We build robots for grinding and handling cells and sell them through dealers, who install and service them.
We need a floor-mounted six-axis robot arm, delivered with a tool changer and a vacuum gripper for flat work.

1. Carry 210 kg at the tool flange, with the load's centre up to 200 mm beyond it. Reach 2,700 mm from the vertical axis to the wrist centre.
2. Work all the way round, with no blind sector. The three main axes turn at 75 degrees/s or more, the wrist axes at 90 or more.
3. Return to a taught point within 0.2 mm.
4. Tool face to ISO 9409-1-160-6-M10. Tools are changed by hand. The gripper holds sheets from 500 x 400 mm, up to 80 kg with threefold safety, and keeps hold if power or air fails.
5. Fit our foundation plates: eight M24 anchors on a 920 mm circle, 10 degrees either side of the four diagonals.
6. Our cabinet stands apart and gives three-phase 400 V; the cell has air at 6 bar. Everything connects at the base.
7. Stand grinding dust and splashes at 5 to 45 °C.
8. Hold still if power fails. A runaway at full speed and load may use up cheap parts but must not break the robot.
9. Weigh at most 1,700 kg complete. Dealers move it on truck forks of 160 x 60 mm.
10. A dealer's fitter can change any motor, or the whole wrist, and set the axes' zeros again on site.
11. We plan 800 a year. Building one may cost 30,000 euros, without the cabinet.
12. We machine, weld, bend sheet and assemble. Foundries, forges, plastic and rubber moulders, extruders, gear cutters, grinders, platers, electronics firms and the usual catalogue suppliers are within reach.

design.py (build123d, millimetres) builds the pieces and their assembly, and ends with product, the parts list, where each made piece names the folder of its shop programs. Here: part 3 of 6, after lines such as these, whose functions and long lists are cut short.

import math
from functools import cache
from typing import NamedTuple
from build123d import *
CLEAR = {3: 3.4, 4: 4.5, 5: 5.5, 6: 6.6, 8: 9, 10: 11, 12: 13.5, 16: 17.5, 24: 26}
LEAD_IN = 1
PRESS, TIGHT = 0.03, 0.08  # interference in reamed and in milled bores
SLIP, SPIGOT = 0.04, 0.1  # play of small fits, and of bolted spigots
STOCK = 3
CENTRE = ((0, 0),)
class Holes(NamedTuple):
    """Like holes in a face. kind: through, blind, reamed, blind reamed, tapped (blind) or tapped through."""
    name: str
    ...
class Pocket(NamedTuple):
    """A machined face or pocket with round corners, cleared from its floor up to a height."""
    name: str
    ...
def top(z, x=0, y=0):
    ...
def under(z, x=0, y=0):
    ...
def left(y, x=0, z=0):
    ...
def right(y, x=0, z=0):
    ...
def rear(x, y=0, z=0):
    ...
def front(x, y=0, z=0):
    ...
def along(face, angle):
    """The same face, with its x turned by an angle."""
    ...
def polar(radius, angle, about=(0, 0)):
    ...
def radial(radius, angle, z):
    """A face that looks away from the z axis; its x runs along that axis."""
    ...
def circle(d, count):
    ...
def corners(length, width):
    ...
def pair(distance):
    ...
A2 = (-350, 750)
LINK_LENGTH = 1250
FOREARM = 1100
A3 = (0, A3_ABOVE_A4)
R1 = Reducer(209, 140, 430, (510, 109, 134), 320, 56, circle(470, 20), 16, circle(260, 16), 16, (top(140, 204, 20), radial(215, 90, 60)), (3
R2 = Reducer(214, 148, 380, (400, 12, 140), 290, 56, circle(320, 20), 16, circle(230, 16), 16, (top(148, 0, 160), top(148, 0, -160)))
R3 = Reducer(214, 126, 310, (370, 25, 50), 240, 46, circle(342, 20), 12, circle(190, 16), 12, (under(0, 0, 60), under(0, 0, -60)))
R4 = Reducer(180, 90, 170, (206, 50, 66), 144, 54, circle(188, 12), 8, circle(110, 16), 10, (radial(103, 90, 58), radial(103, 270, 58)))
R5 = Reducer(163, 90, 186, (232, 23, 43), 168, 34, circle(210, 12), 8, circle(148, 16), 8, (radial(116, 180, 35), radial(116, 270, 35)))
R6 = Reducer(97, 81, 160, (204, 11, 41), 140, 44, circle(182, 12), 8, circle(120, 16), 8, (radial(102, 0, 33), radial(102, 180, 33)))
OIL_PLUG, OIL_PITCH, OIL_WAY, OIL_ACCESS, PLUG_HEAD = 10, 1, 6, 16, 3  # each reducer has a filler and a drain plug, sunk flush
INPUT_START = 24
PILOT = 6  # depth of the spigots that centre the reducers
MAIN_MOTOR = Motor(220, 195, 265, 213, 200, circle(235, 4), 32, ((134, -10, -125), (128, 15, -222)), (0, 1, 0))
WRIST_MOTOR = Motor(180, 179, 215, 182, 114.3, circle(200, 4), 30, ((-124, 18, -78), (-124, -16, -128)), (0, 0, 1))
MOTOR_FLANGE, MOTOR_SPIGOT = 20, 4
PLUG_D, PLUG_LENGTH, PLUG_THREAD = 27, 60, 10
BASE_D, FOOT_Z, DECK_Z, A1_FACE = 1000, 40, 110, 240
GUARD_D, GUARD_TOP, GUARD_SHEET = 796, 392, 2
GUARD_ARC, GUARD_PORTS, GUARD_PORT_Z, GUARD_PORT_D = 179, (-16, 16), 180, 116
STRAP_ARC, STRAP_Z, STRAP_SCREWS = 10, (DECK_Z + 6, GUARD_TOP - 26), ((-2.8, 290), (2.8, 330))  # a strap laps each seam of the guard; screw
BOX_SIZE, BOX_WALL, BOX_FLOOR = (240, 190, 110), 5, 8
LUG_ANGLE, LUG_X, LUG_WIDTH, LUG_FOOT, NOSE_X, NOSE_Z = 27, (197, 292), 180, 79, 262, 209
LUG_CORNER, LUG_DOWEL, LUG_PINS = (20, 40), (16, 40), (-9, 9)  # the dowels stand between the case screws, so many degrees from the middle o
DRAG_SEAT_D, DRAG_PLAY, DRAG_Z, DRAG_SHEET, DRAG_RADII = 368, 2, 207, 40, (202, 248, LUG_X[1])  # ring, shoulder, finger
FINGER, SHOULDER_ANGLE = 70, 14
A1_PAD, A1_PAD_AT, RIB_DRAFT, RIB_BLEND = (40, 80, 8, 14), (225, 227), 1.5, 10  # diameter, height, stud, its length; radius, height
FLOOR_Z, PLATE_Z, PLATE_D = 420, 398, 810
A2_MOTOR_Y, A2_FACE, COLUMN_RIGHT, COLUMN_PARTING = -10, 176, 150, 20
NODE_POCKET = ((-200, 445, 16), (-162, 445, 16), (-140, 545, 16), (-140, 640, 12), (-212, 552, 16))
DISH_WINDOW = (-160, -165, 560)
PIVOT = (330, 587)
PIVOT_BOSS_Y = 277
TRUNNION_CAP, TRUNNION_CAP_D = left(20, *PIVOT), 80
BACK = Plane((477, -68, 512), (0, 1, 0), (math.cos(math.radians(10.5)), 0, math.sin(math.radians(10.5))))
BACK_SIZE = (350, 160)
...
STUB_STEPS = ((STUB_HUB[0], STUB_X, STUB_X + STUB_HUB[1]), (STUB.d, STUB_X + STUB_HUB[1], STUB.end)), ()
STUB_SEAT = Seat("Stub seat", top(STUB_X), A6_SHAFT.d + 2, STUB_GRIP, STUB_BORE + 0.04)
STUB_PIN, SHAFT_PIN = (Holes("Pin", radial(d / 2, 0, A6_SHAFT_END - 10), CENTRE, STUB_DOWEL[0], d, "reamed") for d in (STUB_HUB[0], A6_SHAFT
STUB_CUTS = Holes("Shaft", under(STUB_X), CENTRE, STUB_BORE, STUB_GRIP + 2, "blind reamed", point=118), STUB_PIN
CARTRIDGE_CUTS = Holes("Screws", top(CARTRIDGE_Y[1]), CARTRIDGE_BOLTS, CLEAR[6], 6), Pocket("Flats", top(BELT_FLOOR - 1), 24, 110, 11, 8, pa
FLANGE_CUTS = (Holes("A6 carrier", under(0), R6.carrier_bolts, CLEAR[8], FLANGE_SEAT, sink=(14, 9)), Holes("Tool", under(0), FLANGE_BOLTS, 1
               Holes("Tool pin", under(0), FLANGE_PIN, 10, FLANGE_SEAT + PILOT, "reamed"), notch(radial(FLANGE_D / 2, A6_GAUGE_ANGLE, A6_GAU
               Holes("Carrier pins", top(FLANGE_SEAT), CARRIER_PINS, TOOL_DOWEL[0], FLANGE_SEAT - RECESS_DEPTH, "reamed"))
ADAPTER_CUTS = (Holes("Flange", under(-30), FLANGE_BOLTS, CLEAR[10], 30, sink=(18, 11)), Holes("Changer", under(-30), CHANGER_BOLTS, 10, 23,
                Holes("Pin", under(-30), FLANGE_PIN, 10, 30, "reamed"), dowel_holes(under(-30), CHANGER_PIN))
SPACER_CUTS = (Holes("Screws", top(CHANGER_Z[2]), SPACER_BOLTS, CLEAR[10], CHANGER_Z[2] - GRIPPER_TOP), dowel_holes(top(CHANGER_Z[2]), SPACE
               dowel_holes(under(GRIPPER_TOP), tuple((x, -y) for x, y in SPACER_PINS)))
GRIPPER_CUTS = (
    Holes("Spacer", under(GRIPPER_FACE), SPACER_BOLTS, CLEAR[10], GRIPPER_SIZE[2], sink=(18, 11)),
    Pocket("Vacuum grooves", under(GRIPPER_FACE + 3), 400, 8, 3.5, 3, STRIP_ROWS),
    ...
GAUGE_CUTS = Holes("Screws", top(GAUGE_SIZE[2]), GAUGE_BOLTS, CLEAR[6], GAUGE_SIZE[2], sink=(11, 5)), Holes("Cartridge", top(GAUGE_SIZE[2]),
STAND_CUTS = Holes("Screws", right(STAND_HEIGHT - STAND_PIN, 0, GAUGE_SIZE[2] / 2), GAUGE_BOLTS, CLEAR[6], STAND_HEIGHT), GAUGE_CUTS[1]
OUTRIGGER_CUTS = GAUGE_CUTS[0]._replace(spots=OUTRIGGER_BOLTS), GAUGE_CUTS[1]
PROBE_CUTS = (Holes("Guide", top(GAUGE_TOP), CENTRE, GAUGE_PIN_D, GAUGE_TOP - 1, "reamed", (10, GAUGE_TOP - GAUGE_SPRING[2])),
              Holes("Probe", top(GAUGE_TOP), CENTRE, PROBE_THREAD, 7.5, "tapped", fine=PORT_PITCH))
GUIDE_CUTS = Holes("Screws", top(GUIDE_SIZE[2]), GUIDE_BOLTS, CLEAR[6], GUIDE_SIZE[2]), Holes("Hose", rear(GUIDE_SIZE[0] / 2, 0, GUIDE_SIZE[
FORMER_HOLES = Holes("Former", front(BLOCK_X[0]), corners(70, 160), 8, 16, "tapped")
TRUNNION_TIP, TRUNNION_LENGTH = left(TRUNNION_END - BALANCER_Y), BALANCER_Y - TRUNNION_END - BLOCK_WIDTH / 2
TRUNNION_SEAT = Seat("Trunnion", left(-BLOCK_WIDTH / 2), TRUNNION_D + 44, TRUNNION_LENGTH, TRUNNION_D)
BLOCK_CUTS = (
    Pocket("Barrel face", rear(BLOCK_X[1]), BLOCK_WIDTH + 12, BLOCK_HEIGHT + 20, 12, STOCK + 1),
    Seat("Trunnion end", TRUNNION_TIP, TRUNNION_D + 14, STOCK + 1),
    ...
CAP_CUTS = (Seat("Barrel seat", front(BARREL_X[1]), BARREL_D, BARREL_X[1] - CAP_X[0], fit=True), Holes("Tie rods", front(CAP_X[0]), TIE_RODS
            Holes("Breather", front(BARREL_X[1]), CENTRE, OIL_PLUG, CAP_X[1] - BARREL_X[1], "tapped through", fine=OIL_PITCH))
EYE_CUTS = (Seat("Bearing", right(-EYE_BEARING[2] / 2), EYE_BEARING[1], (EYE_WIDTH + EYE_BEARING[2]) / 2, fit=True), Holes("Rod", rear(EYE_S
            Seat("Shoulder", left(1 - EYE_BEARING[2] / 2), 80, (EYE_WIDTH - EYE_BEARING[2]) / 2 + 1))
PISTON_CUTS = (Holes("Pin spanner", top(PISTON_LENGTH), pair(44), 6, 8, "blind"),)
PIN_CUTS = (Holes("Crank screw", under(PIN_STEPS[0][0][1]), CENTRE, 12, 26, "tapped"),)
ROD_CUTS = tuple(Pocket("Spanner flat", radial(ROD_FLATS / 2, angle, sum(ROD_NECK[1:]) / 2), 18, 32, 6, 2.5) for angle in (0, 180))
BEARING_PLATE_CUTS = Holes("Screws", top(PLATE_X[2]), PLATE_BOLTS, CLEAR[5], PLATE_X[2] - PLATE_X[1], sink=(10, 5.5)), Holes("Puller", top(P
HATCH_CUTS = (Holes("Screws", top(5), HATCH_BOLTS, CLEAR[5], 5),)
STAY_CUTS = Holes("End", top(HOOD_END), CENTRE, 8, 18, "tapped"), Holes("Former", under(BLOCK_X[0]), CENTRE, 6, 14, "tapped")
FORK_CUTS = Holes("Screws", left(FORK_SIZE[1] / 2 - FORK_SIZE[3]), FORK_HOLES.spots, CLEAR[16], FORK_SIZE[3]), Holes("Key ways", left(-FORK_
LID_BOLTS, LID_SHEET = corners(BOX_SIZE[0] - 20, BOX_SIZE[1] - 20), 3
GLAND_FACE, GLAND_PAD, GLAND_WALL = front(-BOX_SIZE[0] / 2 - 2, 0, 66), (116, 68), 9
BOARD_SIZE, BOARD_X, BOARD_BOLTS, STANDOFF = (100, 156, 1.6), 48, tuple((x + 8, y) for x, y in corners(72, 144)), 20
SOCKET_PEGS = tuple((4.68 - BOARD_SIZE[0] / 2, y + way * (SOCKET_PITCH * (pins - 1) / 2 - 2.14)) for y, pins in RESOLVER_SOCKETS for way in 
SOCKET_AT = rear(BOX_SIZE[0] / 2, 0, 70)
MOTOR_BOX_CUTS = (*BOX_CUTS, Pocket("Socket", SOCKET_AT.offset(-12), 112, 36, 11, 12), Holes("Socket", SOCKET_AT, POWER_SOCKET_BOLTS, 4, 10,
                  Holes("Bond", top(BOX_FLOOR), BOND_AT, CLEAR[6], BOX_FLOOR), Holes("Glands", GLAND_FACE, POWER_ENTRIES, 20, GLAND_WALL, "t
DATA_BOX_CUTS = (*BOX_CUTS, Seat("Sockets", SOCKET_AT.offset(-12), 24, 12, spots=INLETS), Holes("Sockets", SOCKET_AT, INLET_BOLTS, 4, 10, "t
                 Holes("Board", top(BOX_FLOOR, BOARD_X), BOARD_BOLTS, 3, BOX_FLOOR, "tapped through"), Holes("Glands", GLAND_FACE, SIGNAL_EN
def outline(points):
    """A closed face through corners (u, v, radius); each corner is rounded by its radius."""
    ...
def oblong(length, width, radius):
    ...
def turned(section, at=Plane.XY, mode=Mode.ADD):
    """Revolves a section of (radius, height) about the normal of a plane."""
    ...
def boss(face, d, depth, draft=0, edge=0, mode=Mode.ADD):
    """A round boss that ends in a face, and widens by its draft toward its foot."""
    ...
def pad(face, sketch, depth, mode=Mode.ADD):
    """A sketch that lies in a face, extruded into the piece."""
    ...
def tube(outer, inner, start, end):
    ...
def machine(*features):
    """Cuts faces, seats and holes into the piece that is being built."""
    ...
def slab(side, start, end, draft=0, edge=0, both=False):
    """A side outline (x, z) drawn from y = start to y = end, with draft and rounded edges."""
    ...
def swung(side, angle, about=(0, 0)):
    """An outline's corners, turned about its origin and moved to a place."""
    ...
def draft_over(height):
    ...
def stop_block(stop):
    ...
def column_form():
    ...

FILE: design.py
@cache
def column_room():
    with BuildPart() as room:
        boss(left(A2_FACE - R2.length + PILOT + STOCK, *A2), R2.flange[0] + 36, 150, draft=1, edge=6)
        boss(left(-60, *A2), MAIN_MOTOR.spigot - 2 * STOCK, 120)
        boss(top(FLOOR_Z + 20), MAIN_MOTOR.spigot - 2 * STOCK, 100)
        boss(right(190, *PIVOT), TRUNNION_CAP_D, 200, edge=3)
        boss(right(PIVOT_BOSS_Y + 20, *PIVOT), 86, 120)
        pad(along(left(-215, -425, 506), -49), oblong(84, 22, 10), 325)
        add(slab(NODE_POCKET, COLUMN_RIGHT + 10, 92, edge=8) - stop_block(A2_STOP))
        boss(left(COLUMN_PARTING, -168, 565), 44, 80, edge=12)
        boss(top(COLUMN_BOSSES[0][2] - 30, *COLUMN_BOSSES[0][:2]), 64, 70, edge=12)
        pad(BACK.offset(20), oblong(BACK_SIZE[0] - 70, BACK_SIZE[1] - 50, 25), 80)
        pad(top(FLOOR_Z + 30, *CABLE_SLOT), oblong(96, 230, 40), 70)  # the harness comes up from the base
        pad(right(COLUMN_RIGHT + 30, *HOSE_WINDOW), oblong(190, 74, 30), 70)  # and goes out to the link arm
        pad(rear(DISH_WINDOW[0] + 60, *DISH_WINDOW[1:]), oblong(130, 150, 30), 160)  # cable way from the well to the A2 motor
    return room.part


def make_column():
    with BuildPart() as column:
        add(column_form())
        add(column_room(), mode=Mode.SUBTRACT)
        machine(A1_MOTOR_FACE, A1_GAUGE_FACE, *COLUMN_CUTS)
    return column.part


def link_shell(inset, edge):
    """The link arm's beam, less an inset all round."""
    with BuildPart() as beam:
        side = outline((x, -z, r) for x, z, r in LINK_SIDE)
        side = Face(side.outer_wire().offset_2d(-inset)) if inset else side
        add(right(LINK_LEFT + inset).location * Solid.extrude_taper(side, (0, 0, 230), 4))
        with BuildSketch(Plane.ZY):
            with BuildLine():
                arc = [(z, y - inset) for z, y in LINK_BACK]
                ThreePointArc(*arc)
                Polyline(arc[2], (arc[2][0], 0), (arc[0][0], 0), arc[0])
            make_face()
        extrude(amount=300, both=True, mode=Mode.INTERSECT)
        broad = beam.faces().sort_by(SortBy.AREA)[-2:]
        fillet(broad[0].edges() + broad[1].edges(), edge)
    return beam.part


def crank_saddle():
    with BuildPart() as saddle:
        add(Rot(0, -CRANK_ANGLE, 0) * slab(SADDLE_SIDE, LINK_PARTING, CRANK_Y + STOCK, draft=1))
        boss(right(CRANK_Y + STOCK, *CRANK_AT), SADDLE_TOP, CRANK_Y + STOCK - LINK_PARTING, draft=90 - SADDLE_SLOPE, mode=Mode.INTERSECT)
    return saddle.part


@cache
def link_form():
    with BuildPart() as link:
        add(link_shell(0, LINK_EDGE))
        for z, reducer in ((0, R2), (LINK_LENGTH, R3)):
            boss(left(A2_FACE - PILOT - STOCK, 0, z), reducer.carrier_d + 40, 12, draft=20)
        boss(left(LINK_LEFT - 4, *LINK_PAD), 84, 8, draft=25, edge=2)
        for face in LINK_MOUNTS:
            extrude(face.offset(-12).location * oblong(66, 42, 12), 12, taper=15)
        extrude(A3_GAUGE_FOOT.offset(-12).location * oblong(84, 46, 12), 12, taper=10)
        add(slab([(u, A2_GAUGE.origin.Z + 16 + v, 12) for u, v in corners(76, 68)], A2_GAUGE.origin.Y, LINK_LEFT, draft=3))
        add(crank_saddle())
        for angle, way in A2_LUGS:
            side = [(u, way * (v - draft_over(A2_LUG_Y - A2_STOP.y)), *radius) for u, v, *radius in A2_LUG_SIDE]
            add(slab(swung(side, angle), A2_LUG_Y, LINK_LEFT, draft=RIB_DRAFT))
        foot = draft_over(LINK_LEFT + 1 - A3_STOP.y)
        side = [corner for way in (1, -1) for corner in swung([(r, way * foot, STOP_CORNER) for r in A3_LUG_R[::way]], way * A3_LUG_ANGLE - 90, (0, LINK_LENGTH))]
        add(slab(side, LINK_LEFT + 1, A3_LUG_Y, draft=RIB_DRAFT, edge=2))
        fillet(link.edges(Select.NEW), STOP_CORNER)
    return link.part


@cache
def link_room():
    with BuildPart() as room:
        add(link_shell(LINK_WALL, 10))
        pad(top(LINK_BULKHEADS[1]), oblong(600, 900, 1), LINK_BULKHEADS[1] - LINK_BULKHEADS[0], mode=Mode.INTERSECT)
        for side in LINK_SCOOPS:
            add(slab(side, 420, LINK_FLANGE_Y + STOCK, edge=10))
        for z in LINK_BULKHEADS:
            pad(top(z + 40, 0, 268), oblong(120, 82, 30), 80)
        for way in (1, -1):
            add(Rot(0, -CRANK_ANGLE, 0) * slab([(x, way * z, r) for x, z, r in SADDLE_POCKET], 420, LINK_PARTING + STOCK, edge=7))
        boss(left(CRANK_Y - CRANK_SEAT[1] + STOCK, *CRANK_AT), CRANK_SEAT[0] - 2 * STOCK, 125)
        boss(left(LINK_LEFT - 30, *LINK_CORE_HOLE), CORE_HOLE_D, 70)
    return room.part


def make_link_arm():
    with BuildPart() as link:
        add(link_form())
        add(link_room(), mode=Mode.SUBTRACT)
        machine(*LINK_CUTS)
    return link.part


def arm_loft(rows, inset=0):
    """Top and bottom fall away from the parting, y = 0, by the draft."""
    sections = []
    for x, bottom, crown, half, radius in rows:
        low, high, w, r = bottom + inset, crown - inset, half - inset, radius - inset
        fall = w * math.tan(math.radians(1.5))
        points = ((0, high + fall / 2), (-w, high - fall / 2, r), (-w, low + fall / 2, r), (0, low - fall / 2), (w, low + fall / 2, r), (w, high - fall / 2, r))
        edges = outline(points).outer_wire().order_edges()
        sections.append(rear(x).location * Wire([Edge.make_bezier(e @ 0, e @ 0 + e % 0 * (e.length * 0.352), e @ 1 - e % 1 * (e.length * 0.352), e @ 1) for e in edges]))
    return Solid.make_loft(sections)


@cache
def arm_form():
    with BuildPart() as arm:
        add(arm_loft(ARM_ROWS))
        turned(((0, STOCK), (NOSE_D / 2, STOCK), (NOSE_D / 2, -24, 6), (105, -50), (0, -50)), front(ARM_NOSE))
        boss(right(A3_FLANGE_Y + STOCK, *A3), R3.flange[0] + 8, 30, draft=5)
        boss(HATCH_AT.offset(STOCK), HATCH_D + 6, 24, draft=15)
        for face in HATCHES[1:]:
            boss(face.offset(STOCK), HATCH_D + 2, 24, draft=4)
        boss(right(A3_GAUGE.origin.Y + 10, *polar(A3_NOTCH_R - NOTCH_BOSS / 2 - 0.3, A3_NOTCH_ANGLE, A3)), NOTCH_BOSS, 56, draft=1.7)
        add(stop_block(A3_STOP))
        fillet(arm.edges(Select.NEW), STOP_CORNER)
        for x, z in ARM_PIPS:
            boss(left(ARM_PIPS_Y, x, z), 30, 10, draft=25, edge=2)
        for u, v in VALVE_POSTS:
            boss(Plane(VALVE_PLATE.location * Pos(u, v)), 34, 32, draft=8)
        for x, z in BRACKET_BOLTS:
            boss(left(ARM_PADS_Y, x, z), 30, 16, draft=15)
        pad(TOP_CLAMP, oblong(34, 92, 8), 49)
        for face in SIDE_CLAMPS:
            add(face.offset(-26).location * Solid.extrude_taper(oblong(36, 94, 10), (0, 0, 26), 4))
        add(slab([(u - 12, v + A3[1], 36) for u, v in corners(300, 272)], -130, A3_MOTOR_Y - STOCK, draft=4, edge=5), mode=Mode.SUBTRACT)
    return arm.part


@cache
def arm_room():
    with BuildPart() as room:
        add(arm_loft(ARM_ROWS, ARM_WALL))
        pad(rear(ARM_REAR - 22), oblong(400, 700, 1), ARM_REAR - 22 - ARM_NOSE - 36, mode=Mode.INTERSECT)
        add(slab([(u - 12, v + A3[1], 46) for u, v in corners(324, 296)], -130, A3_MOTOR_Y + 25, draft=3, edge=12), mode=Mode.SUBTRACT)
        boss(left(A3_FLANGE_Y - 35, *A3), R3.flange[0], 50, draft=3, edge=8, mode=Mode.SUBTRACT)
        pad(Plane(left(0, *A3).location * radial(A3_STOP.radius + A3_WEB / 2, A3_STOP.angle, 0).location), outline(A3_WEB_SIDE), A3_WEB, Mode.SUBTRACT)  # the end stop's web
        pad(rear(BULKHEAD_X + STOCK), oblong(260, 110, 1), 20 + STOCK, mode=Mode.SUBTRACT)
        boss(right(A3_FLANGE_Y + 60, *A3), R3.body_d - 2 * STOCK, 110)
        boss(left(A3_MOTOR_Y - 50, *A3), MAIN_MOTOR.spigot - 2 * STOCK, 90)
        for face in HATCHES:
            boss(face.offset(30), 76, 70)
        boss(front(ARM_NOSE - 60), 184, 110)
        for k in (-1, 0, 1):
            boss(rear(ARM_REAR + 60, 0, k * MOTOR_PITCH), WRIST_MOTOR.spigot - 2 * STOCK, 90)
    return room.part


def make_arm_housing():
    with BuildPart() as arm:
        add(arm_form())
        add(arm_room(), mode=Mode.SUBTRACT)
        machine(*ARM_CUTS)
    return arm.part


@cache
def wrist_form():
    with BuildPart() as body:
        add(slab(WRIST_SIDE, 0, WRIST_LEFT - 10, draft=1.5))
        extrude(outline(WRIST_PLAN), 150, both=True, mode=Mode.INTERSECT)
        fillet(body.edges().filter_by(lambda e: e.bounding_box().max.Y < -90 and (e.bounding_box().size.Z < 150) and e.center().X < WRIST_REAR + 20), 17)
        add(slab(WRIST_SIDE, 0, BELT_FLOOR + 6, draft=1.5, edge=14))
        turned(((0, -150), (230, -150), (230, 90), (132, 250, 150), (NECK_FLANGE_D / 2, 332, 20), (NECK_FLANGE_D / 2, WRIST_REAR + STOCK), (0, WRIST_REAR + STOCK)), rear(0), Mode.INTERSECT)
        add(slab([(u + BELT_ROOM_X - 2, v, 48) for u, v in corners(BELT_ROOM[0] + 34, BELT_ROOM[1] + 44)], 0, BELT_RIM + STOCK, draft=1.2))
        add(slab([(A5_GAUGE.origin.X + 8 + u, v, 9) for u, v in corners(46, 72)], FORK_RIGHT, A5_GAUGE.origin.Y + STOCK, draft=2))
        add(WRIST_PAD.offset(-26).location * Solid.extrude_taper(oblong(62, 116, 12), (0, 0, 26), 6))
        for port in WRIST_GREASE:
            boss(port.face.offset(STOCK), 27, 14 + STOCK, draft=10)
    return body.part

@cache
def wrist_gap():
    with BuildPart() as gap:
        add(slab(WRIST_GAP, -106, FORK_RIGHT))
        boss(left(A5_FACE - 2), 262, 60)
        boss(right(A5_FACE + STOCK), R5.carrier_d + 4, 20, mode=Mode.SUBTRACT)
        boss(right(A5_FACE + 10), PLUG_PILOT - 2 * STOCK, A5_FACE + 15 - WRIST_LEFT)
    return gap.part


@cache
def wrist_room():
    with BuildPart() as room:
        add(slab(((171, -24, 8), (217, -86, 12), (330, -86), (330, 86), (217, 86, 12), (171, 24, 8)), -84, FORK_RIGHT))
        for spot in CARTRIDGES[1:]:
            boss(right(BELT_FLOOR, *spot), CARTRIDGE_D + 17, BELT_FLOOR - CARTRIDGE_Y[0] - 2, mode=Mode.SUBTRACT)
        turned(((0, 150), (130, 150), (112, 250), (77, 320), (0, 320)), rear(0), Mode.INTERSECT)
        boss(rear(WRIST_REAR + 50), NECK_PILOT - 2 * STOCK, 64)
        boss(rear(WRIST_REAR), 96, 60)
        add(slab([(u + BELT_ROOM_X, v, 28) for u, v in corners(BELT_ROOM[0] - 2 * STOCK, BELT_ROOM[1] - 2 * STOCK)], BELT_RIM + 40, BELT_FLOOR + STOCK))
        for spot in CARTRIDGES:
            boss(right(BELT_FLOOR + 10, *spot), CARTRIDGE_D - 2 * STOCK, 90)
        boss(right(CARTRIDGE_Y[0], CROSS_6), B61914[0], 26, edge=3)
    return room.part


def make_wrist_body():
    with BuildPart() as body:
        add(wrist_form())
        add(wrist_gap(), mode=Mode.SUBTRACT)
        add(wrist_room(), mode=Mode.SUBTRACT)
        machine(CHEEK_FACE, *WRIST_CUTS)
    return body.part


@cache
def tilt_form():
    with BuildPart() as housing:
        turned(((0, TILT_LEFT - STOCK), (120, TILT_LEFT - STOCK), (120, -10, 120), (106, 60, 60), (72, TILT_RIGHT + STOCK), (0, TILT_RIGHT + STOCK)), right(0))
        turned(((0, -30), (88, -30), (HEAD_D / 2, -104, 80), (HEAD_D / 2, HEAD_Z - STOCK), (0, HEAD_Z - STOCK)), along(top(0), 20))
        pad(A6_GAUGE, Pos(OUTRIGGER_X[1] - 28, 0) * oblong(60, 30, 8), 16)
        boss(A5_NOTCH, 20, 50, draft=3)
        for port in HEAD_GREASE:
            boss(port.face.offset(STOCK), 27, 14 + STOCK, draft=10)
    return housing.part


@cache
def tilt_room():
    with BuildPart() as room:
        turned(((0, -62), (106, -62, 10), (106, -12, 100), (93, 54, 30), (78, 70, 6), (0, 70)), right(0))
        pad(top(WEB_Z[1]), oblong(300, 300, 1), 100, mode=Mode.SUBTRACT)
        boss(left(TILT_LEFT - 50), R5.body_d - 2 * STOCK, 94)
        boss(right(TILT_RIGHT + 50), HEAD_SEAL[1] - 2 * STOCK, 90)
        turned(((0, WEB_Z[0] - STOCK), (55, WEB_Z[0] - STOCK, 8), (R6.body_d / 2 - STOCK, -112, 10), (R6.body_d / 2 - STOCK, HEAD_Z - 50), (0, HEAD_Z - 50)))
        boss(top(-40), PINION_WAY - 2 * STOCK, 50)
    return room.part


def make_tilting_housing():
    with BuildPart() as housing:
        add(tilt_form())
        add(tilt_room(), mode=Mode.SUBTRACT)
        machine(*TILT_CUTS)
    return housing.part


@cache
def block_form():
    with BuildPart() as piece:
        for length in (BLOCK_X[0], BLOCK_X[1] + STOCK):
            add((rear if length > 0 else front)(0).location * Solid.extrude_taper(oblong(BLOCK_WIDTH - 0.5, BLOCK_HEIGHT + 2 * STOCK, 10), (0, 0, abs(length)), 3.5))
        boss(TRUNNION_TIP.offset(STOCK + 2), TRUNNION_D + 2 * STOCK, TRUNNION_LENGTH + 15)
        pad(top(40, 0, TRUNNION_TIP.origin.Y), outline(((0, -STOCK - 1), (40, -1.5), (40, -10), (-40, -10), (-40, -1.5))), 80, Mode.SUBTRACT)  # draft on its end
    return piece.part


def make_cylinder_block():
    with BuildPart() as piece:
        add(block_form())
        machine(TRUNNION_SEAT, *BLOCK_CUTS)
        chamfer(piece.faces().sort_by(Axis.Y)[0].outer_wire().edges(), LEAD_IN)
    return piece.part


@cache
def cover_form():
    with BuildPart() as cover:
        add(slab([(u + BELT_ROOM_X - 2, v, 44) for u, v in corners(BELT_ROOM[0] + 27, BELT_ROOM[1] + 37)], BELT_RIM - STOCK, BELT_RIM + COVER_FLANGE, draft=2))
        add(slab([(u + BELT_ROOM_X - 1, v, 46) for u, v in corners(BELT_ROOM[0] + 20, BELT_ROOM[1] + 4)], BELT_RIM, COVER_TOP, draft=3, edge=12))
    return cover.part


def cover_room():
    return slab([(u + BELT_ROOM_X, v, 40) for u, v in corners(BELT_ROOM[0] + 4, BELT_ROOM[1] - 10)], BELT_RIM - STOCK - 1, COVER_TOP - 7, draft=3, edge=6)


def make_wrist_cover():
    with BuildPart() as cover:
        add(cover_form())
        add(cover_room(), mode=Mode.SUBTRACT)
        machine(*COVER_CUTS)
    return cover.part


@cache
def box_form():
    length, width, height = BOX_SIZE
    with BuildPart() as box:
        add(under(height + 2).location * Solid.extrude_taper(oblong(length, width, 14), (0, 0, height + 2), 1.2))
        pad(SOCKET_AT.offset(2), oblong(156, 62, 8), 6)
        pad(GLAND_FACE.offset(2), oblong(*GLAND_PAD, 8), 8)
    return box.part


@cache
def box_room():
    length, width, height = BOX_SIZE
    with BuildPart() as room:
        add(under(height + 3).location * Solid.extrude_taper(oblong(length - 2 * BOX_WALL, width - 2 * BOX_WALL, 10), (0, 0, height + 3 - BOX_FLOOR), 1.2))
        for x, y in LID_BOLTS:
            boss(top(height + 4, x, y), 16, height, draft=1.2, mode=Mode.SUBTRACT)
    return room.part


def terminal_box(cuts):
    with BuildPart() as box:
        add(box_form())
        add(box_room(), mode=Mode.SUBTRACT)
        machine(*cuts)
    return box.part


def make_motor_box():
    return terminal_box(MOTOR_BOX_CUTS)


def make_resolver_box():
    return terminal_box(DATA_BOX_CUTS)


# ---- Turned pieces
def stepped(steps):
    """The section of a turned piece, with a lead-in on each outer and inner end."""
    outer, inner = ([(d / 2, z) for d, *ends in side for z in ends] for side in steps)
    c = LEAD_IN / 2
    for side, way in ((outer, -1), (inner, 1)):
        if side:
            (r0, z0), (r1, z1) = side[0], side[-1]
            side[:] = [(r0 + way * c, z0), (r0, z0 + c), *side[1:-1], (r1, z1 - c), (r1 + way * c, z1)]
    return outer + (inner[::-1] or [(0, outer[-1][1]), (0, outer[0][1])])


def round_piece(steps, axis=Plane.XY, cuts=(), grooves=(), recesses=()):
    with BuildPart() as piece:
        turned(stepped(steps), axis)
        for d, start, end in grooves:
            turned(tube(d + 20, d, start, end), axis, Mode.SUBTRACT)
        for d, start, end in recesses:
            turned(tube(d, 0, start, end), axis, Mode.SUBTRACT)
        machine(*cuts)
    return piece.part


def plain_steps(shaft):
    return ((shaft.d, shaft.start, shaft.end),), ((shaft.bore, shaft.start, shaft.end),) if shaft.bore else ()


def key_size(d):
    return KEY if d > A6_SHAFT.d else SMALL_KEY


def keyseats(shaft, steps=None):
    """The keyseats of a shaft along z; they look to +x."""
    width, _, seat = key_size(shaft.d)
    radii = [next(d / 2 for d, start, end in (steps or plain_steps(shaft))[0] if start < z < end) for z in shaft.keys]
    return [Pocket("Keyseat", Plane((r - seat, 0, z), (0, 0, 1), (1, 0, 0)), KEY_LENGTH, width, width / 2 - 0.1, seat) for r, z in zip(radii, shaft.keys)]


def spline_teeth(d):
    return round(d / SPLINE_MODULE) - 1


def spline_section(d, root, tip, play=0):
    """The teeth of a shaft between two radii; one looks to +x."""
    teeth, pressure = spline_teeth(d), math.radians(SPLINE_ANGLE)
    pitch = SPLINE_MODULE * teeth / 2
    involute = lambda r: math.tan(a := math.acos(min(pitch * math.cos(pressure) / r, 1))) - a
    flank = [(r, math.degrees((math.pi * SPLINE_MODULE / 2 - play) / (2 * pitch) + involute(pitch) - involute(r))) for r in (root, pitch, tip)]
    flanks = [[polar(r, 360 * k / teeth - way * half) for r, half in flank[::way]] for k in range(teeth) for way in (1, -1)]
    return Face(Wire([edge for arc, following in zip(flanks, flanks[1:] + flanks[:1]) for edge in (Edge.make_three_point_arc(*arc), Edge.make_line(arc[2], following[0]))]))


def splines(shaft, steps=None):
    """Diameter, from and to of a shaft's splines."""
    return [(d, *span) for span in shaft.splines for d, start, end in (steps or plain_steps(shaft))[0] if start < sum(span) / 2 < end]


def reliefs(shaft, steps=None):
    """The shaft's diameter, from and to of the neck behind each spline."""
    return [(d, end - RELIEF_DEPTH, end + RUN_OUT) if start == shaft.start else (d, start - RUN_OUT, start + RELIEF_DEPTH) for d, start, end in splines(shaft, steps)]


def relieve(shaft, steps=None):
    for d, start, end in reliefs(shaft, steps):
        root = d / 2 - RELIEF_DEPTH
        turned(((d / 2 + 1, start - 1), (root, start + RELIEF_DEPTH, RELIEF_CORNER), (root, end - RELIEF_DEPTH, RELIEF_CORNER), (d / 2 + 1, end + 1)), mode=Mode.SUBTRACT)


def hob(shaft, steps=None):
    """Cuts a shaft's splines into the piece that is being built."""
    for d, start, end in splines(shaft, steps):
        teeth = spline_section(d, d / 2 - 1.75 * SPLINE_MODULE, d / 2 + 0.1, SPLINE_PLAY)
        pad(top(end), Face(Wire.make_circle(d), [teeth.outer_wire()]), end - start, Mode.SUBTRACT)


def ground_shaft(shaft, cuts=()):
    with BuildPart() as piece:
        turned(tube(shaft.d, shaft.bore, shaft.start, shaft.end))
        machine(*keyseats(shaft), *cuts)
        ends = piece.faces().filter_by(Plane.XY).sort_by(Axis.Z)
        chamfer(ends[0].outer_wire().edges() + ends[-1].outer_wire().edges(), 0.3)
        relieve(shaft)
        hob(shaft)
    return piece.part


def make_a4_tube():
    return ground_shaft(A4_TUBE)


def make_a5_tube():
    return ground_shaft(A5_TUBE, A5_TUBE_CUTS)


def make_a6_shaft():
    return ground_shaft(A6_SHAFT, [A6_JOURNAL, STUB_SEAT, SHAFT_PIN])


def splined_spindle(shaft, steps, **details):
    with BuildPart() as piece:
        add(round_piece(steps, **details))
        relieve(shaft, steps)
        hob(shaft, steps)
    return piece.part


def make_spline_stub():
    return splined_spindle(STUB, STUB_STEPS, cuts=STUB_CUTS)


def make_a5_shaft():
    return ground_shaft(A5_SHAFT)


def make_a6_spindle():
    return round_piece(A6_SPINDLE_STEPS, cuts=[*keyseats(A6_SPINDLE, A6_SPINDLE_STEPS), *A6_SPINDLE_CUTS])


def make_a6_cross_shaft():
    return round_piece(A6_CROSS_STEPS, cuts=keyseats(A6_SPINDLE, A6_CROSS_STEPS))


def make_a5_spindle():
    return round_piece(A5_SPINDLE_STEPS, cuts=keyseats(A5_SPINDLE, A5_SPINDLE_STEPS))


def make_pinion_shaft():
    return splined_spindle(PINION_SHAFT, PINION_SHAFT_STEPS, cuts=keyseats(PINION_SHAFT, PINION_SHAFT_STEPS), grooves=[PINION_GROOVE])


def make_cartridge():
    return round_piece(CARTRIDGE_STEPS, cuts=CARTRIDGE_CUTS, grooves=[CARTRIDGE_GROOVE])


def make_wrist_neck():
    return round_piece(NECK_STEPS, rear(0), NECK_CUTS, [NECK_GROOVE])


def make_roll_housing():
    return round_piece(ROLL_STEPS, rear(0), ROLL_CUTS)


def make_centring_plug():
    return round_piece(CENTRING_STEPS)


def make_bearing_plate():
    return round_piece(BEARING_PLATE_STEPS, cuts=BEARING_PLATE_CUTS, recesses=[PLATE_GROOVE])


def make_tool_flange():
    return round_piece(FLANGE_STEPS, cuts=FLANGE_CUTS)


def make_hatch():
    return round_piece(HATCH_STEPS, cuts=HATCH_CUTS)


def make_thrust_sleeve():
    return round_piece(THRUST_SLEEVE_STEPS)


def make_short_idler_post():
    return round_piece(IDLER_POST_STEPS[0])


def make_long_idler_post():
    return round_piece(IDLER_POST_STEPS[1])


def make_bracket_post():
    return round_piece(BRACKET_POST_STEPS)


def make_gauge_cartridge():
    return round_piece(GAUGE_STEPS, cuts=PROBE_CUTS)


def make_long_gauge_pin():
    return round_piece(LONG_PIN_STEPS, grooves=[GAUGE_GROOVE])


def make_short_gauge_pin():
    return round_piece(SHORT_PIN_STEPS, grooves=[GAUGE_GROOVE])


def make_gauge_spring():
    return make_ring(*GAUGE_SPRING[:2], GAUGE_SPRING[3] - GAUGE_SPRING[2])


def make_zeroing_post():
    return round_piece(ZERO_POST_STEPS, cuts=ZERO_POST_CUTS)


def make_tool_adapter():
    return round_piece(ADAPTER_STEPS, cuts=ADAPTER_CUTS)


def make_gripper_spacer():
    return round_piece(SPACER_STEPS, cuts=SPACER_CUTS)


def make_barrel():
    return round_piece(BARREL_STEPS, grooves=BARREL_GROOVES)


def make_piston():
    return round_piece(PISTON_STEPS, cuts=PISTON_CUTS, grooves=[PISTON_GROOVE])


def make_piston_rod():
    return round_piece(ROD_STEPS, cuts=ROD_CUTS, grooves=[*ROD_RELIEFS, LAND_GROOVE])


def make_crank_pin():
    return round_piece(PIN_STEPS, cuts=PIN_CUTS, grooves=[PIN_GROOVE])


def make_hood_stay():
    with BuildPart() as stay:
        boss(top(HOOD_END), STAY_D, HOOD_END - BLOCK_X[0])
        machine(*STAY_CUTS)
    return stay.part


# ---- Milled pieces
def block(face, sketch, depth, cuts):
    with BuildPart() as piece:
        pad(face, sketch, depth)
        machine(*cuts)
    return piece.part


def make_cylinder_cap():
    return block(rear(CAP_X[1]), outline(corners(BLOCK_WIDTH, BLOCK_WIDTH)), CAP_X[1] - CAP_X[0], CAP_CUTS)


def make_rod_eye():
    return block(right(EYE_WIDTH / 2), outline(EYE_SIDE), EYE_WIDTH, EYE_CUTS)


def make_gauge_holder():
    return block(top(GAUGE_SIZE[2]), oblong(*GAUGE_SIZE[:2], 8), GAUGE_SIZE[2], GAUGE_CUTS)


def make_gauge_stand():
    return block(top(GAUGE_SIZE[2], 0, STAND_HEIGHT / 2 - STAND_PIN), oblong(GAUGE_SIZE[0], STAND_HEIGHT, 2), GAUGE_SIZE[2], STAND_CUTS)


def make_gauge_outrigger():
    return block(top(GAUGE_SIZE[2], sum(OUTRIGGER_X) / 2), oblong(OUTRIGGER_X[1] - OUTRIGGER_X[0], GAUGE_SIZE[1], 8), GAUGE_SIZE[2], OUTRIGGER_CUTS)


def lug_plan():
    """It hugs the reducer's body; its outer corners are cut back from the harness."""
    side = (LUG_X[0], LUG_WIDTH / 2), (LUG_X[1] - LUG_CORNER[0], LUG_WIDTH / 2), (LUG_X[1], LUG_WIDTH / 2 - LUG_CORNER[1])
    return (outline([(x, way * y) for way in (1, -1) for x, y in side[::way]]) - Face(Wire.make_circle(R1.body_d / 2 + 2))).face()


def make_stop_lug():
    return block(under(NOSE_Z), lug_plan(), NOSE_HEIGHT + LUG_FOOT, LUG_CUTS)


def make_fork_foot():
    return block(top(FORK_FOOT[2], 0, -FORK_FOOT[1] / 2), outline(corners(*FORK_FOOT[:2])), FORK_FOOT[2], FOOT_CUTS)


def make_hose_guide():
    return block(top(GUIDE_SIZE[2]), oblong(*GUIDE_SIZE[:2], 5), GUIDE_SIZE[2], GUIDE_CUTS)


def make_gripper_plate():
    return block(top(GRIPPER_TOP), outline(corners(*GRIPPER_SIZE[:2])), GRIPPER_SIZE[2], GRIPPER_CUTS)


# ---- Sheet pieces
def flat(sketch, thickness, *holes):
    """A flat piece on z = 0; holes are (diameter, spots)."""
    with BuildPart() as piece:
        with BuildSketch():
            add(sketch)
            for d, spots in holes:
                with Locations(*spots):
                    Circle(d / 2, mode=Mode.SUBTRACT)
        extrude(amount=thickness)
    return piece.part


def make_rear_cover():
    return flat(oblong(BACK_SIZE[0] - 4, BACK_SIZE[1] - 4, 10), LID_SHEET, (CLEAR[6], BACK_HOLES.spots))


def make_box_lid():
    return flat(oblong(*BOX_SIZE[:2], 14), LID_SHEET, (CLEAR[5], LID_BOLTS))


def make_rating_plate():
    return flat(oblong(108, 82, 3), 1)


def make_valve_plate():
    return flat(Pos(25, 0) * oblong(*VALVE_PLATE_SIZE[:2], 12), VALVE_PLATE_SIZE[2], (CLEAR[8], VALVE_POSTS), *VALVE_THREADS)


def make_hose_bracket():
    return flat(outline(BRACKET_SIDE), BRACKET_SHEET, (CLEAR[8], BRACKET_BOLTS), (6, BRACKET_THREADS))


def make_hood_former():
    return flat(oblong(2 * HOOD_R - 2, 2 * HOOD_Z + 22, 10) - Pos(56, 0) * oblong(160, ROD_D + 8, 23), FORMER_SHEET, (CLEAR[8], FORMER_HOLES.spots), (CLEAR[6], STAYS))


def make_hood_end():
    r = HOOD_R + HOOD_SHEET
    return flat(oblong(2 * r, 2 * (r + HOOD_Z), r - 1), END_SHEET, (CLEAR[8], STAYS))

def make_retainer():
    return flat(Face(Wire.make_circle(TRUNNION_D / 2 + 6)), FORMER_SHEET, (CLEAR[12], CENTRE))


def make_bearing_keeper():
    bore, outside, sheet = BEARING_KEEPER
    return flat(Face(Wire.make_circle(outside / 2)), sheet, (bore, CENTRE), (CLEAR[4], BEARING_KEEPER_BOLTS))


def make_drag_ring():
    ring, shoulder, finger = DRAG_RADII
    with BuildPart() as piece:
        with BuildSketch():
            Circle(shoulder)
            Polygon((0, 0), polar(finger, -SHOULDER_ANGLE), polar(finger, SHOULDER_ANGLE), align=None, mode=Mode.INTERSECT)
            Circle(ring)
            RectangleRounded(finger, FINGER, 4, align=(Align.MIN, Align.CENTER))
            Circle((DRAG_SEAT_D + DRAG_PLAY) / 2, mode=Mode.SUBTRACT)
        extrude(amount=DRAG_SHEET)
    return piece.part


def make_throttle_sheet():
    return flat(oblong(*GRIPPER_SIZE[:2], 2), THROTTLE_SHEET, (THROTTLE_D, [(x, y) for _, y in STRIP_ROWS for x, _ in STRIP_HOLES]), (GRIPPER_CUTS[0].sink[0], SPACER_BOLTS))


def make_suction_strip():
    with BuildPart() as strip:
        with BuildSketch():
            RectangleRounded(*STRIP_SIZE[:2], STRIP_CORNER)
            with Locations(*STRIP_HOLES):
                RectangleRounded(*CELL_SIZE, mode=Mode.SUBTRACT)
        extrude(amount=STRIP_SIZE[2])
    return strip.part


def make_hood_panel():
    return flat(oblong(PANEL_X[1] - PANEL_X[0], 2 * HOOD_Z + 14, 2), HOOD_SHEET)


def arch(span, radius=HOOD_R, sheet=HOOD_SHEET, leg=HOOD_LEG):
    """A half-round shell along x with two straight legs."""
    with BuildPart() as shell:
        with BuildSketch(rear(span[0])):
            Circle(radius + sheet)
            Circle(radius, mode=Mode.SUBTRACT)
            Rectangle(3 * radius, 2 * radius, align=(Align.CENTER, Align.MAX), mode=Mode.SUBTRACT)
            with Locations(*pair(2 * radius + sheet)):
                Rectangle(sheet, leg, align=(Align.CENTER, Align.MAX))
        extrude(amount=span[1] - span[0])
    return shell.part


def make_rod_guard():
    return arch(ROD_GUARD_X)


def make_upper_shell():
    return arch(UPPER_SHELL_X)


def make_lower_shell():
    return arch(LOWER_SHELL_X)


def make_hood_band():
    return arch(BAND_X, HOOD_R + HOOD_SHEET, BAND_SHEET, BAND_LEG)


def swept_round(section, arc):
    """Revolves a section of (radius, height) through an arc that lies about +x."""
    revolve(Rot(0, 0, -arc / 2) * Plane.XZ.location * outline(section), Axis.Z, arc)


def guard_half(notched):
    """Half of the cable guard round the base, about +x."""
    with BuildPart() as guard:
        swept_round(tube(GUARD_D + 2 * GUARD_SHEET, GUARD_D, DECK_Z, GUARD_TOP), GUARD_ARC)
        for face in (*GUARD_SCREWS[:4], *(radial(GUARD_D / 2, *spot) for spot in GUARD_NUTS)):
            boss(face.offset(4), CLEAR[6], 8, mode=Mode.SUBTRACT)
        for angle in GUARD_PORTS if notched else ():
            boss(Plane((*polar(GUARD_D / 2 + 4, angle), GUARD_PORT_Z), z_dir=(*polar(1, angle), 0)), GUARD_PORT_D, 12, mode=Mode.SUBTRACT)
    return guard.part


def make_front_guard():
    return guard_half(False)


def make_rear_guard():
    return guard_half(True)


def make_guard_strap():
    with BuildPart() as strap:
        swept_round(tube(GUARD_D + 4 * GUARD_SHEET, GUARD_D + 2 * GUARD_SHEET, *STRAP_Z), STRAP_ARC)
        for spot in STRAP_SCREWS:
            boss(radial(GUARD_D / 2 + 6, *spot), CLEAR[6], 8, mode=Mode.SUBTRACT)
    return strap.part


def make_fork_pocket():
    length, width, height, wall = FORK_SIZE
    with BuildPart() as pocket:
        with BuildSketch(rear(FORK_X - length / 2)):
            RectangleRounded(width, height, FORK_CORNER)
            RectangleRounded(width - 2 * wall, height - 2 * wall, FORK_CORNER - wall, mode=Mode.SUBTRACT)
        extrude(amount=length)
        machine(*FORK_CUTS)
    return pocket.part


def make_resolver_board():
    return flat(outline(corners(*BOARD_SIZE[:2])), BOARD_SIZE[2], (3.2, BOARD_BOLTS), (3, SOCKET_PEGS))


# ---- Bought units
def keyway(bore, start, end, size=None):
    """Cuts a hub's keyway toward +x."""
    width, height, seat = size or key_size(bore)
    reach = bore / 2 + height - seat + 0.2
    pad(top(end, reach / 2), outline(corners(reach, width)), end - start, Mode.SUBTRACT)


def splined_bore(d, mouth, depth, pilot=0, fit=SLIP):
    """Cuts a hub's spline, behind a plain pilot if it has one. A cone points the teeth and leads the shaft in."""
    minor, (wider, lead) = d / 2 - SPLINE_MODULE + 0.05, SPLINE_LEAD
    pad(mouth.offset(-pilot), spline_section(d, minor, d / 2 + SPLINE_MODULE / 4), depth - pilot, Mode.SUBTRACT)
    entry = ((d / 2 + LEAD_IN, 0), ((d + fit) / 2, -LEAD_IN), ((d + fit) / 2, -pilot)) if pilot else ((d / 2 + wider, 0),)
    turned(((0, 0), *entry, (minor - 0.2, -pilot - lead), (0, -pilot - lead)), mouth, Mode.SUBTRACT)


def reducer_stack(r):
    """Along a reducer: case front, first and second main bearing, their width, and the case's rear wall."""
    _, width, first = r.bearings
    wall = r.length if r is R4 else r.length - 10
    return PILOT + 4, first, wall - 9 - width, width, wall


def oil_ways(r):
    """From each plug to the room round the cycloid discs."""
    _, first, second, width, _ = reducer_stack(r)
    for port in r.oil_ports:
        x, y, z = port.origin
        level = (first + width + second) / 2 if port.z_dir.Z else z
        boss(port.offset(1), OIL_PLUG + 5.4, PLUG_HEAD + 1, mode=Mode.SUBTRACT)
        boss(port, OIL_PLUG, PLUG_HEAD + 9, mode=Mode.SUBTRACT)
        boss(Plane((x, y, level), z_dir=(x, y, 0)), OIL_WAY, math.hypot(x, y) - r.bearings[0] / 2 + 0.75 * width, mode=Mode.SUBTRACT)
        if level != z:
            boss(port, OIL_WAY + 1, abs(z - level) + OIL_WAY, mode=Mode.SUBTRACT)


def make_reducer_case(r):
    nose, first, second, width, wall = reducer_stack(r)
    race = r.bearings[0]
    with BuildPart() as case:
        turned(tube(r.body_d - SPIGOT, race + 1, nose, r.length))
        turned(tube(r.flange[0] - SPIGOT, race + 1, *r.flange[1:]))
        turned(tube(race + 2, race - width, first + width, second))  # pin ring
        turned(tube(race + 12, 0, nose, nose + 8), mode=Mode.SUBTRACT)
        if wall < r.length:
            turned(tube(race + 2, r.input_d + 0.1, wall, r.length))
        if r is R2:
            machine(Holes("Case", top(r.length), r.case_bolts, r.case_m, 27))
        else:
            machine(Holes("Case", under(r.flange[1]), r.case_bolts, CLEAR[r.case_m], r.flange[2] - r.flange[1], sink=(14, 9) if r is R6 else (0, 0)))
        if r is R1:
            machine(dowel_holes(under(r.flange[1]), tuple(polar(A1_CASE_R, -LUG_ANGLE - angle) for angle in LUG_PINS), LUG_DOWEL)._replace(point=160))
        if r is R5 or r is R6:
            turned(tube(r.body_d, *r.groove), mode=Mode.SUBTRACT)
        if r is not R3:
            oil_ways(r)
    return case.part


def make_reducer_carrier(r):
    nose, first, second, width, wall = reducer_stack(r)
    race = r.bearings[0]
    with BuildPart() as carrier:
        turned(tube(r.carrier_d - SPIGOT, 0, 0, nose))
        turned(tube(race - SPIGOT, 0, nose, wall if r is R4 else wall - 1))
        turned(tube(race + 2, race - 2 * width, first - 0.05, second + width + 0.05), mode=Mode.SUBTRACT)
        turned(tube(r.input_d + 0.1, 0, INPUT_START - 0.1, r.length), mode=Mode.SUBTRACT)
        turned(tube(r.input_d + 9, 0, second - 0.1, second + width + 0.1), mode=Mode.SUBTRACT)
        if r is R4:
            machine(Holes("Carrier", top(r.length), r.carrier_bolts, CLEAR[r.carrier_m], r.length), Holes("Way", under(0), CENTRE, 42, INPUT_START))
        else:
            machine(Holes("Carrier", under(0), r.carrier_bolts, r.carrier_m, 2 * r.carrier_m + 2))
        if r is R5:
            boss(under(0), PLUG_PILOT + TIGHT + SLIP, PILOT + 1, mode=Mode.SUBTRACT)
        if r is R6:
            machine(dowel_holes(under(0), CARRIER_PINS))
        if r is R3:
            oil_ways(r)
    return carrier.part


def make_reducer_bearing(r):
    race, width, _ = r.bearings
    return make_ring(race - 2 * width + 0.1, race + 1, width)


def make_reducer_input(r, bore, reach, fit=SLIP, pilot=0):
    _, _, second, width, _ = reducer_stack(r)
    end = r.length + reach
    with BuildPart() as pinion:
        turned(tube(r.input_d, 0, INPUT_START, end))
        turned(tube(r.input_d + 8, 0, second, second + width))
        if r is R5:
            boss(top(end), bore + fit, 40, mode=Mode.SUBTRACT)
            keyway(bore, end - 36, end)
        else:
            splined_bore(bore, top(end), end - INPUT_START if r is R4 else 50, pilot, fit)
    return pinion.part


def make_motor(m):
    half, notch, cover = m.body / 2, m.bolts[0][0] - 14, m.cover
    with BuildPart() as motor:
        with BuildSketch():
            Rectangle(m.square, m.square)
            Circle(math.hypot(*m.bolts[0]) + 17, mode=Mode.INTERSECT)
            with Locations(*m.bolts):
                Circle(CLEAR[12] / 2, mode=Mode.SUBTRACT)
        extrude(amount=-MOTOR_FLANGE)
        quarter = ((half, notch - 10, 4), (notch + 3, notch + 3, 14), (notch - 10, half, 4))
        stator = [(*polar(math.hypot(u, v), math.degrees(math.atan2(v, u)) + 90 * k), r) for k in range(4) for u, v, r in quarter]
        pad(top(-MOTOR_FLANGE), outline(stator), cover - MOTOR_FLANGE)
        for z in (-MOTOR_FLANGE - 26, 38 - cover):  # seams of the end shields
            pad(top(z), oblong(m.square + 2, m.square + 2, 1) - outline([(0.985 * u, 0.985 * v, r) for u, v, r in stator]), 1.5, Mode.SUBTRACT)
        if m is WRIST_MOTOR:  # terminal box
            pad(front(-half - 9, 0, -cover / 2 - 42), oblong(80, 96, 6), 12)
        with BuildSketch(top(-cover)):  # brake and resolver cover
            RegularPolygon(half - 7, 8, major_radius=False, rotation=22.5)
        extrude(amount=cover + 12 - m.length)
        chamfer(motor.edges().group_by(Axis.Z)[0], 8)
        boss(under(-m.length), 48, 16, edge=3)
        for spot in circle(m.body - 50, 4):  # the cover's screws
            boss(under(9 - m.length, *spot), 10, 4, edge=1)
            pad(under(9 - m.length, *spot), hexagon(4), 2.5, Mode.SUBTRACT)
        boss(top(MOTOR_SPIGOT), m.spigot - SPIGOT, MOTOR_SPIGOT)
        for mouth in m.sockets:
            elbow = Vector(mouth) - Vector(m.out) * 36
            side = math.copysign(1, mouth[0])
            boss(Plane(mouth, z_dir=m.out), 23, 30)
            pad(Plane(elbow + Vector(15 * side, 0, 0), (0, 1, 0), (side, 0, 0)), oblong(30, 32, 6), abs(mouth[0]) + 35 - half)
        turned(((0, MOTOR_SPIGOT), (20.05, MOTOR_SPIGOT), (20.05, -39.9), (46, -39.9), (46, 29.9 - cover), (15.05, 29.9 - cover), (15.05, -cover - 11), (0, -cover - 11)), mode=Mode.SUBTRACT)
    return motor.part


def make_rotor(m, length):
    """With no length, the shaft is hollow and takes the driven shaft."""
    cover = m.cover
    with BuildPart() as rotor:
        turned(((0, 3), (20, 3), (20, -40), (45, -40), (45, 30 - cover), (15, 30 - cover), (15, -cover - 10), (0, -cover - 10)))
        if length:
            boss(top(length), m.shaft, length, edge=1)
        if m is MAIN_MOTOR:
            hob(Shaft(m.shaft, 0, 0, length, (), ((length - 45, length),)))
        elif length:
            width, height, seat = MOTOR_KEY
            pad(Plane((m.shaft / 2 + height - seat, 0, length / 2 + 8), (0, 0, 1), (1, 0, 0)), oblong(length - 24, width, width / 2 - 0.1), height)
        else:
            first, last = (FOREARM + ARM_REAR - x for x in STUB.splines[0])
            turned(((0, 3), (STUB_HUB[0] / 2 + 3, 3), (STUB_HUB[0] / 2 + 0.5, -2), (STUB_HUB[0] / 2 + 0.5, first + 4), (0, first + 4)), mode=Mode.SUBTRACT)
            splined_bore(STUB.d, top(first + 4), first - last + 8)
    return rotor.part


def make_motor_plug():
    with BuildPart() as plug:
        turned(((11.5, -PLUG_THREAD), (PLUG_D / 2, -PLUG_THREAD), (PLUG_D / 2, 10), (12, 12), (12, 40), (10, 44), (10, PLUG_LENGTH), (0, PLUG_LENGTH), (0, 0), (11.5, 0)))
    return plug.part


def make_mitre_gear(bore):
    """Straight mitre gear; the apex of its pitch cone is the origin."""
    m, s = MITRE_MODULE, math.sqrt(0.5)
    cone = m * MITRE_TEETH / 2 / s
    involute = lambda r: math.tan(a := math.acos(min(cone * math.cos(math.radians(20)) / r, 1))) - a
    flank = [(h, ((math.pi * m / 2 + 0.2) / (2 * cone) + involute(cone + h) - involute(cone)) / s) for h in (-1.25 * m, -0.6 * m, 0, 0.55 * m, 1.15 * m)]
    gap = [Vector((cone + h) * s, way * a * (cone + h) * s, (cone - h) * s) for way in (1, -1) for h, a in flank[::way]]
    toe, tip, root = 1 - MITRE_FACE / cone, ((cone + m) * s, (cone - m) * s), ((cone - 2 * m) * s, (cone + 2 * m) * s)
    with BuildPart() as gear:
        turned(((bore / 2 - 0.01, root[1] * toe), (root[0] * toe, root[1] * toe), (tip[0] * toe, tip[1] * toe), tip, root, (22, root[1]), (22, MITRE_SPAN[1]), (bore / 2 - 0.01, MITRE_SPAN[1])))
        small, large = ([p * f for p in gap] for f in (toe - 0.03, 1.03))
        walls = [(small[k - 1], small[k], large[k], large[k - 1]) for k in range(len(gap))]
        space = Solid(Shell([Face(Wire.make_polygon(wall)) for wall in (*walls, small, large)]))
        with PolarLocations(0, MITRE_TEETH, start_angle=90 / MITRE_TEETH):
            add(space, mode=Mode.SUBTRACT)
        keyway(bore, *MITRE_SPAN)
    return gear.part


def pitch_radius(teeth):
    return teeth * BELT_PITCH / (2 * math.pi)


def toothed_wheel(teeth, rim=0, turn=0):
    r = pitch_radius(teeth) - BELT_LAND - 0.05
    groove = [(r - depth - 0.3 * bool(depth) + 0.3 * (not depth), way * (u + 0.3)) for way in (1, -1) for u, depth in BELT_TOOTH[::way]]
    with BuildPart() as wheel:
        boss(top(PULLEY_WIDTH), 2 * r, PULLEY_WIDTH)
        for z in (rim, PULLEY_WIDTH) if rim else ():
            boss(top(z), 2 * r + 7, rim)
        with PolarLocations(0, teeth, start_angle=180 / teeth + turn):
            add(Solid.extrude(Pos(0, 0, rim) * outline(groove), (0, 0, PULLEY_WIDTH - 2 * rim)), mode=Mode.SUBTRACT)
    return wheel.part


def make_pulley(teeth, bore, hub=(), rim=1.5, fit=-0.02, set_screw=False, turn=0):
    """A keyed pulley; its hub has steps of (diameter, from, to)."""
    with BuildPart() as pulley:
        add(toothed_wheel(teeth, rim, turn))
        for d, start, end in hub:
            turned(tube(d, 0, start, end))
        turned(tube(bore + fit, 0, -PULLEY_WIDTH, 2 * PULLEY_WIDTH), mode=Mode.SUBTRACT)
        keyway(bore, -PULLEY_WIDTH, 2 * PULLEY_WIDTH, MOTOR_KEY if set_screw else None)
        if set_screw:
            boss(left(0, 0, PULLEY_WIDTH / 2), SET_SCREW[0], pitch_radius(teeth), mode=Mode.SUBTRACT)
    return pulley.part


def make_tube_pulley(bore, hub, groove):
    """A splined pulley whose hub is the journal of its bearing."""
    first, last = min(hub[0][1], 0), max(hub[0][2], PULLEY_WIDTH)
    with BuildPart() as pulley:
        add(toothed_wheel(ARM_TEETH, 1.5))
        for d, start, end in hub:
            turned(tube(d, 0, start, end))
        turned(tube(hub[1][0], *groove), mode=Mode.SUBTRACT)
        splined_bore(bore, under(first), last - first)
    return pulley.part


def make_idler():
    """About its screw. The eccentric hub and the wheel that runs on it are one solid"""
    with BuildPart() as idler:
        add(Pos(0, -IDLER_THROW) * toothed_wheel(IDLER_TEETH, turn=IDLER_MESH))
        boss(top(PULLEY_WIDTH), 8.4, PULLEY_WIDTH, mode=Mode.SUBTRACT)
        pad(top(PULLEY_WIDTH, 0, -2 * IDLER_THROW), hexagon(6), 8, Mode.SUBTRACT)
    return idler.part


def belt_spans(wheels):
    """Clockwise round wheels (centre, teeth): for each its centre, pitch radius, the angles at which the belt comes and goes, and the straight to the next."""
    straights = []
    for (a, teeth), (b, next_teeth) in zip(wheels, wheels[1:] + wheels[:1]):
        step, distance = pitch_radius(teeth) - pitch_radius(next_teeth), math.dist(a, b)
        straights.append((math.degrees(math.atan2(b[1] - a[1], b[0] - a[0]) + math.acos(step / distance)), math.sqrt(distance ** 2 - step ** 2)))
    return [(centre, pitch_radius(teeth), off + (straights[k - 1][0] - off) % 360, off, length) for k, ((centre, teeth), (off, length)) in enumerate(zip(wheels, straights))]


def make_belt(wheels, turn=0):
    """A toothed belt; the first wheel is turned by an angle."""
    spans = belt_spans(wheels)
    length = sum(r * math.radians(on - off) + straight for _, r, on, off, straight in spans)
    count, start = round(length / BELT_PITCH), spans[0][1] * math.radians(spans[0][2] - 180 - turn)

    def point(s, depth):
        s %= length
        for centre, r, on, off, straight in spans:
            wrap = r * math.radians(on - off)
            if s <= wrap + straight:
                return polar(max(s - wrap, 0), off - 90, polar(r - BELT_LAND - depth, max(on - math.degrees(s / r), off), centre))
            s -= wrap + straight

    inside = [point(start + (k + 0.5) * length / count + way * u, depth) for k in range(count) for way in (-1, 1) for u, depth in BELT_TOOTH[::way]]
    back = [[polar(r + BELT_BACK, angle, centre) for angle in (on, (on + off) / 2, off)] for centre, r, on, off, _ in spans]
    with BuildPart() as belt:
        with BuildSketch(top((PULLEY_WIDTH - BELT_WIDTH) / 2)):
            with BuildLine():
                for arc, following in zip(back, back[1:] + back[:1]):
                    ThreePointArc(*arc)
                    Line(arc[2], following[0])
            make_face()
            add(outline(inside), mode=Mode.SUBTRACT)
        extrude(amount=BELT_WIDTH, dir=(0, 0, 1))
    return belt.part


def wrist_wheels(k):
    return [(CARTRIDGES[0], WRIST_TEETH), (polar(IDLER_THROW, IDLER_SETTINGS[k] - 90, IDLER_BOLTS[k]), IDLER_TEETH), (CARTRIDGES[k + 1], WRIST_TEETH)]


def make_bearing_ring(size, inner):
    """The inner ring carries the balls or rollers, which run in the outer ring's groove."""
    d, outside, b = size[0] - PRESS / 3, size[1] + PRESS / 3, size[2]
    split, ball = d / 2 + (outside - d) * 0.16, (outside - d) * 0.18
    with BuildPart() as ring:
        if inner:
            turned(((d / 2, 0), (split, 0), (split, b * 0.3), (split + ball, b * 0.3), (split + ball, b * 0.7), (split, b * 0.7), (split, b), (d / 2, b)))
        else:
            lip, race, land = split + 0.05, split + ball + 0.05, outside / 2 - (outside - d) * 0.15
            turned(((lip, 0.5), (land, 0.5), (land, 0), (outside / 2, 0), (outside / 2, b), (land, b), (land, b - 0.5), (lip, b - 0.5),
                    (lip, b * 0.7 + 0.03), (race, b * 0.7 + 0.03), (race, b * 0.3 - 0.03), (lip, b * 0.3 - 0.03)))
    return ring.part


def make_ring(bore, outside, width):
    with BuildPart() as ring:
        turned(tube(outside, bore, 0, width))
    return ring.part


def make_dowel(d, length):
    return make_ring(0, d + PRESS / 3, length)
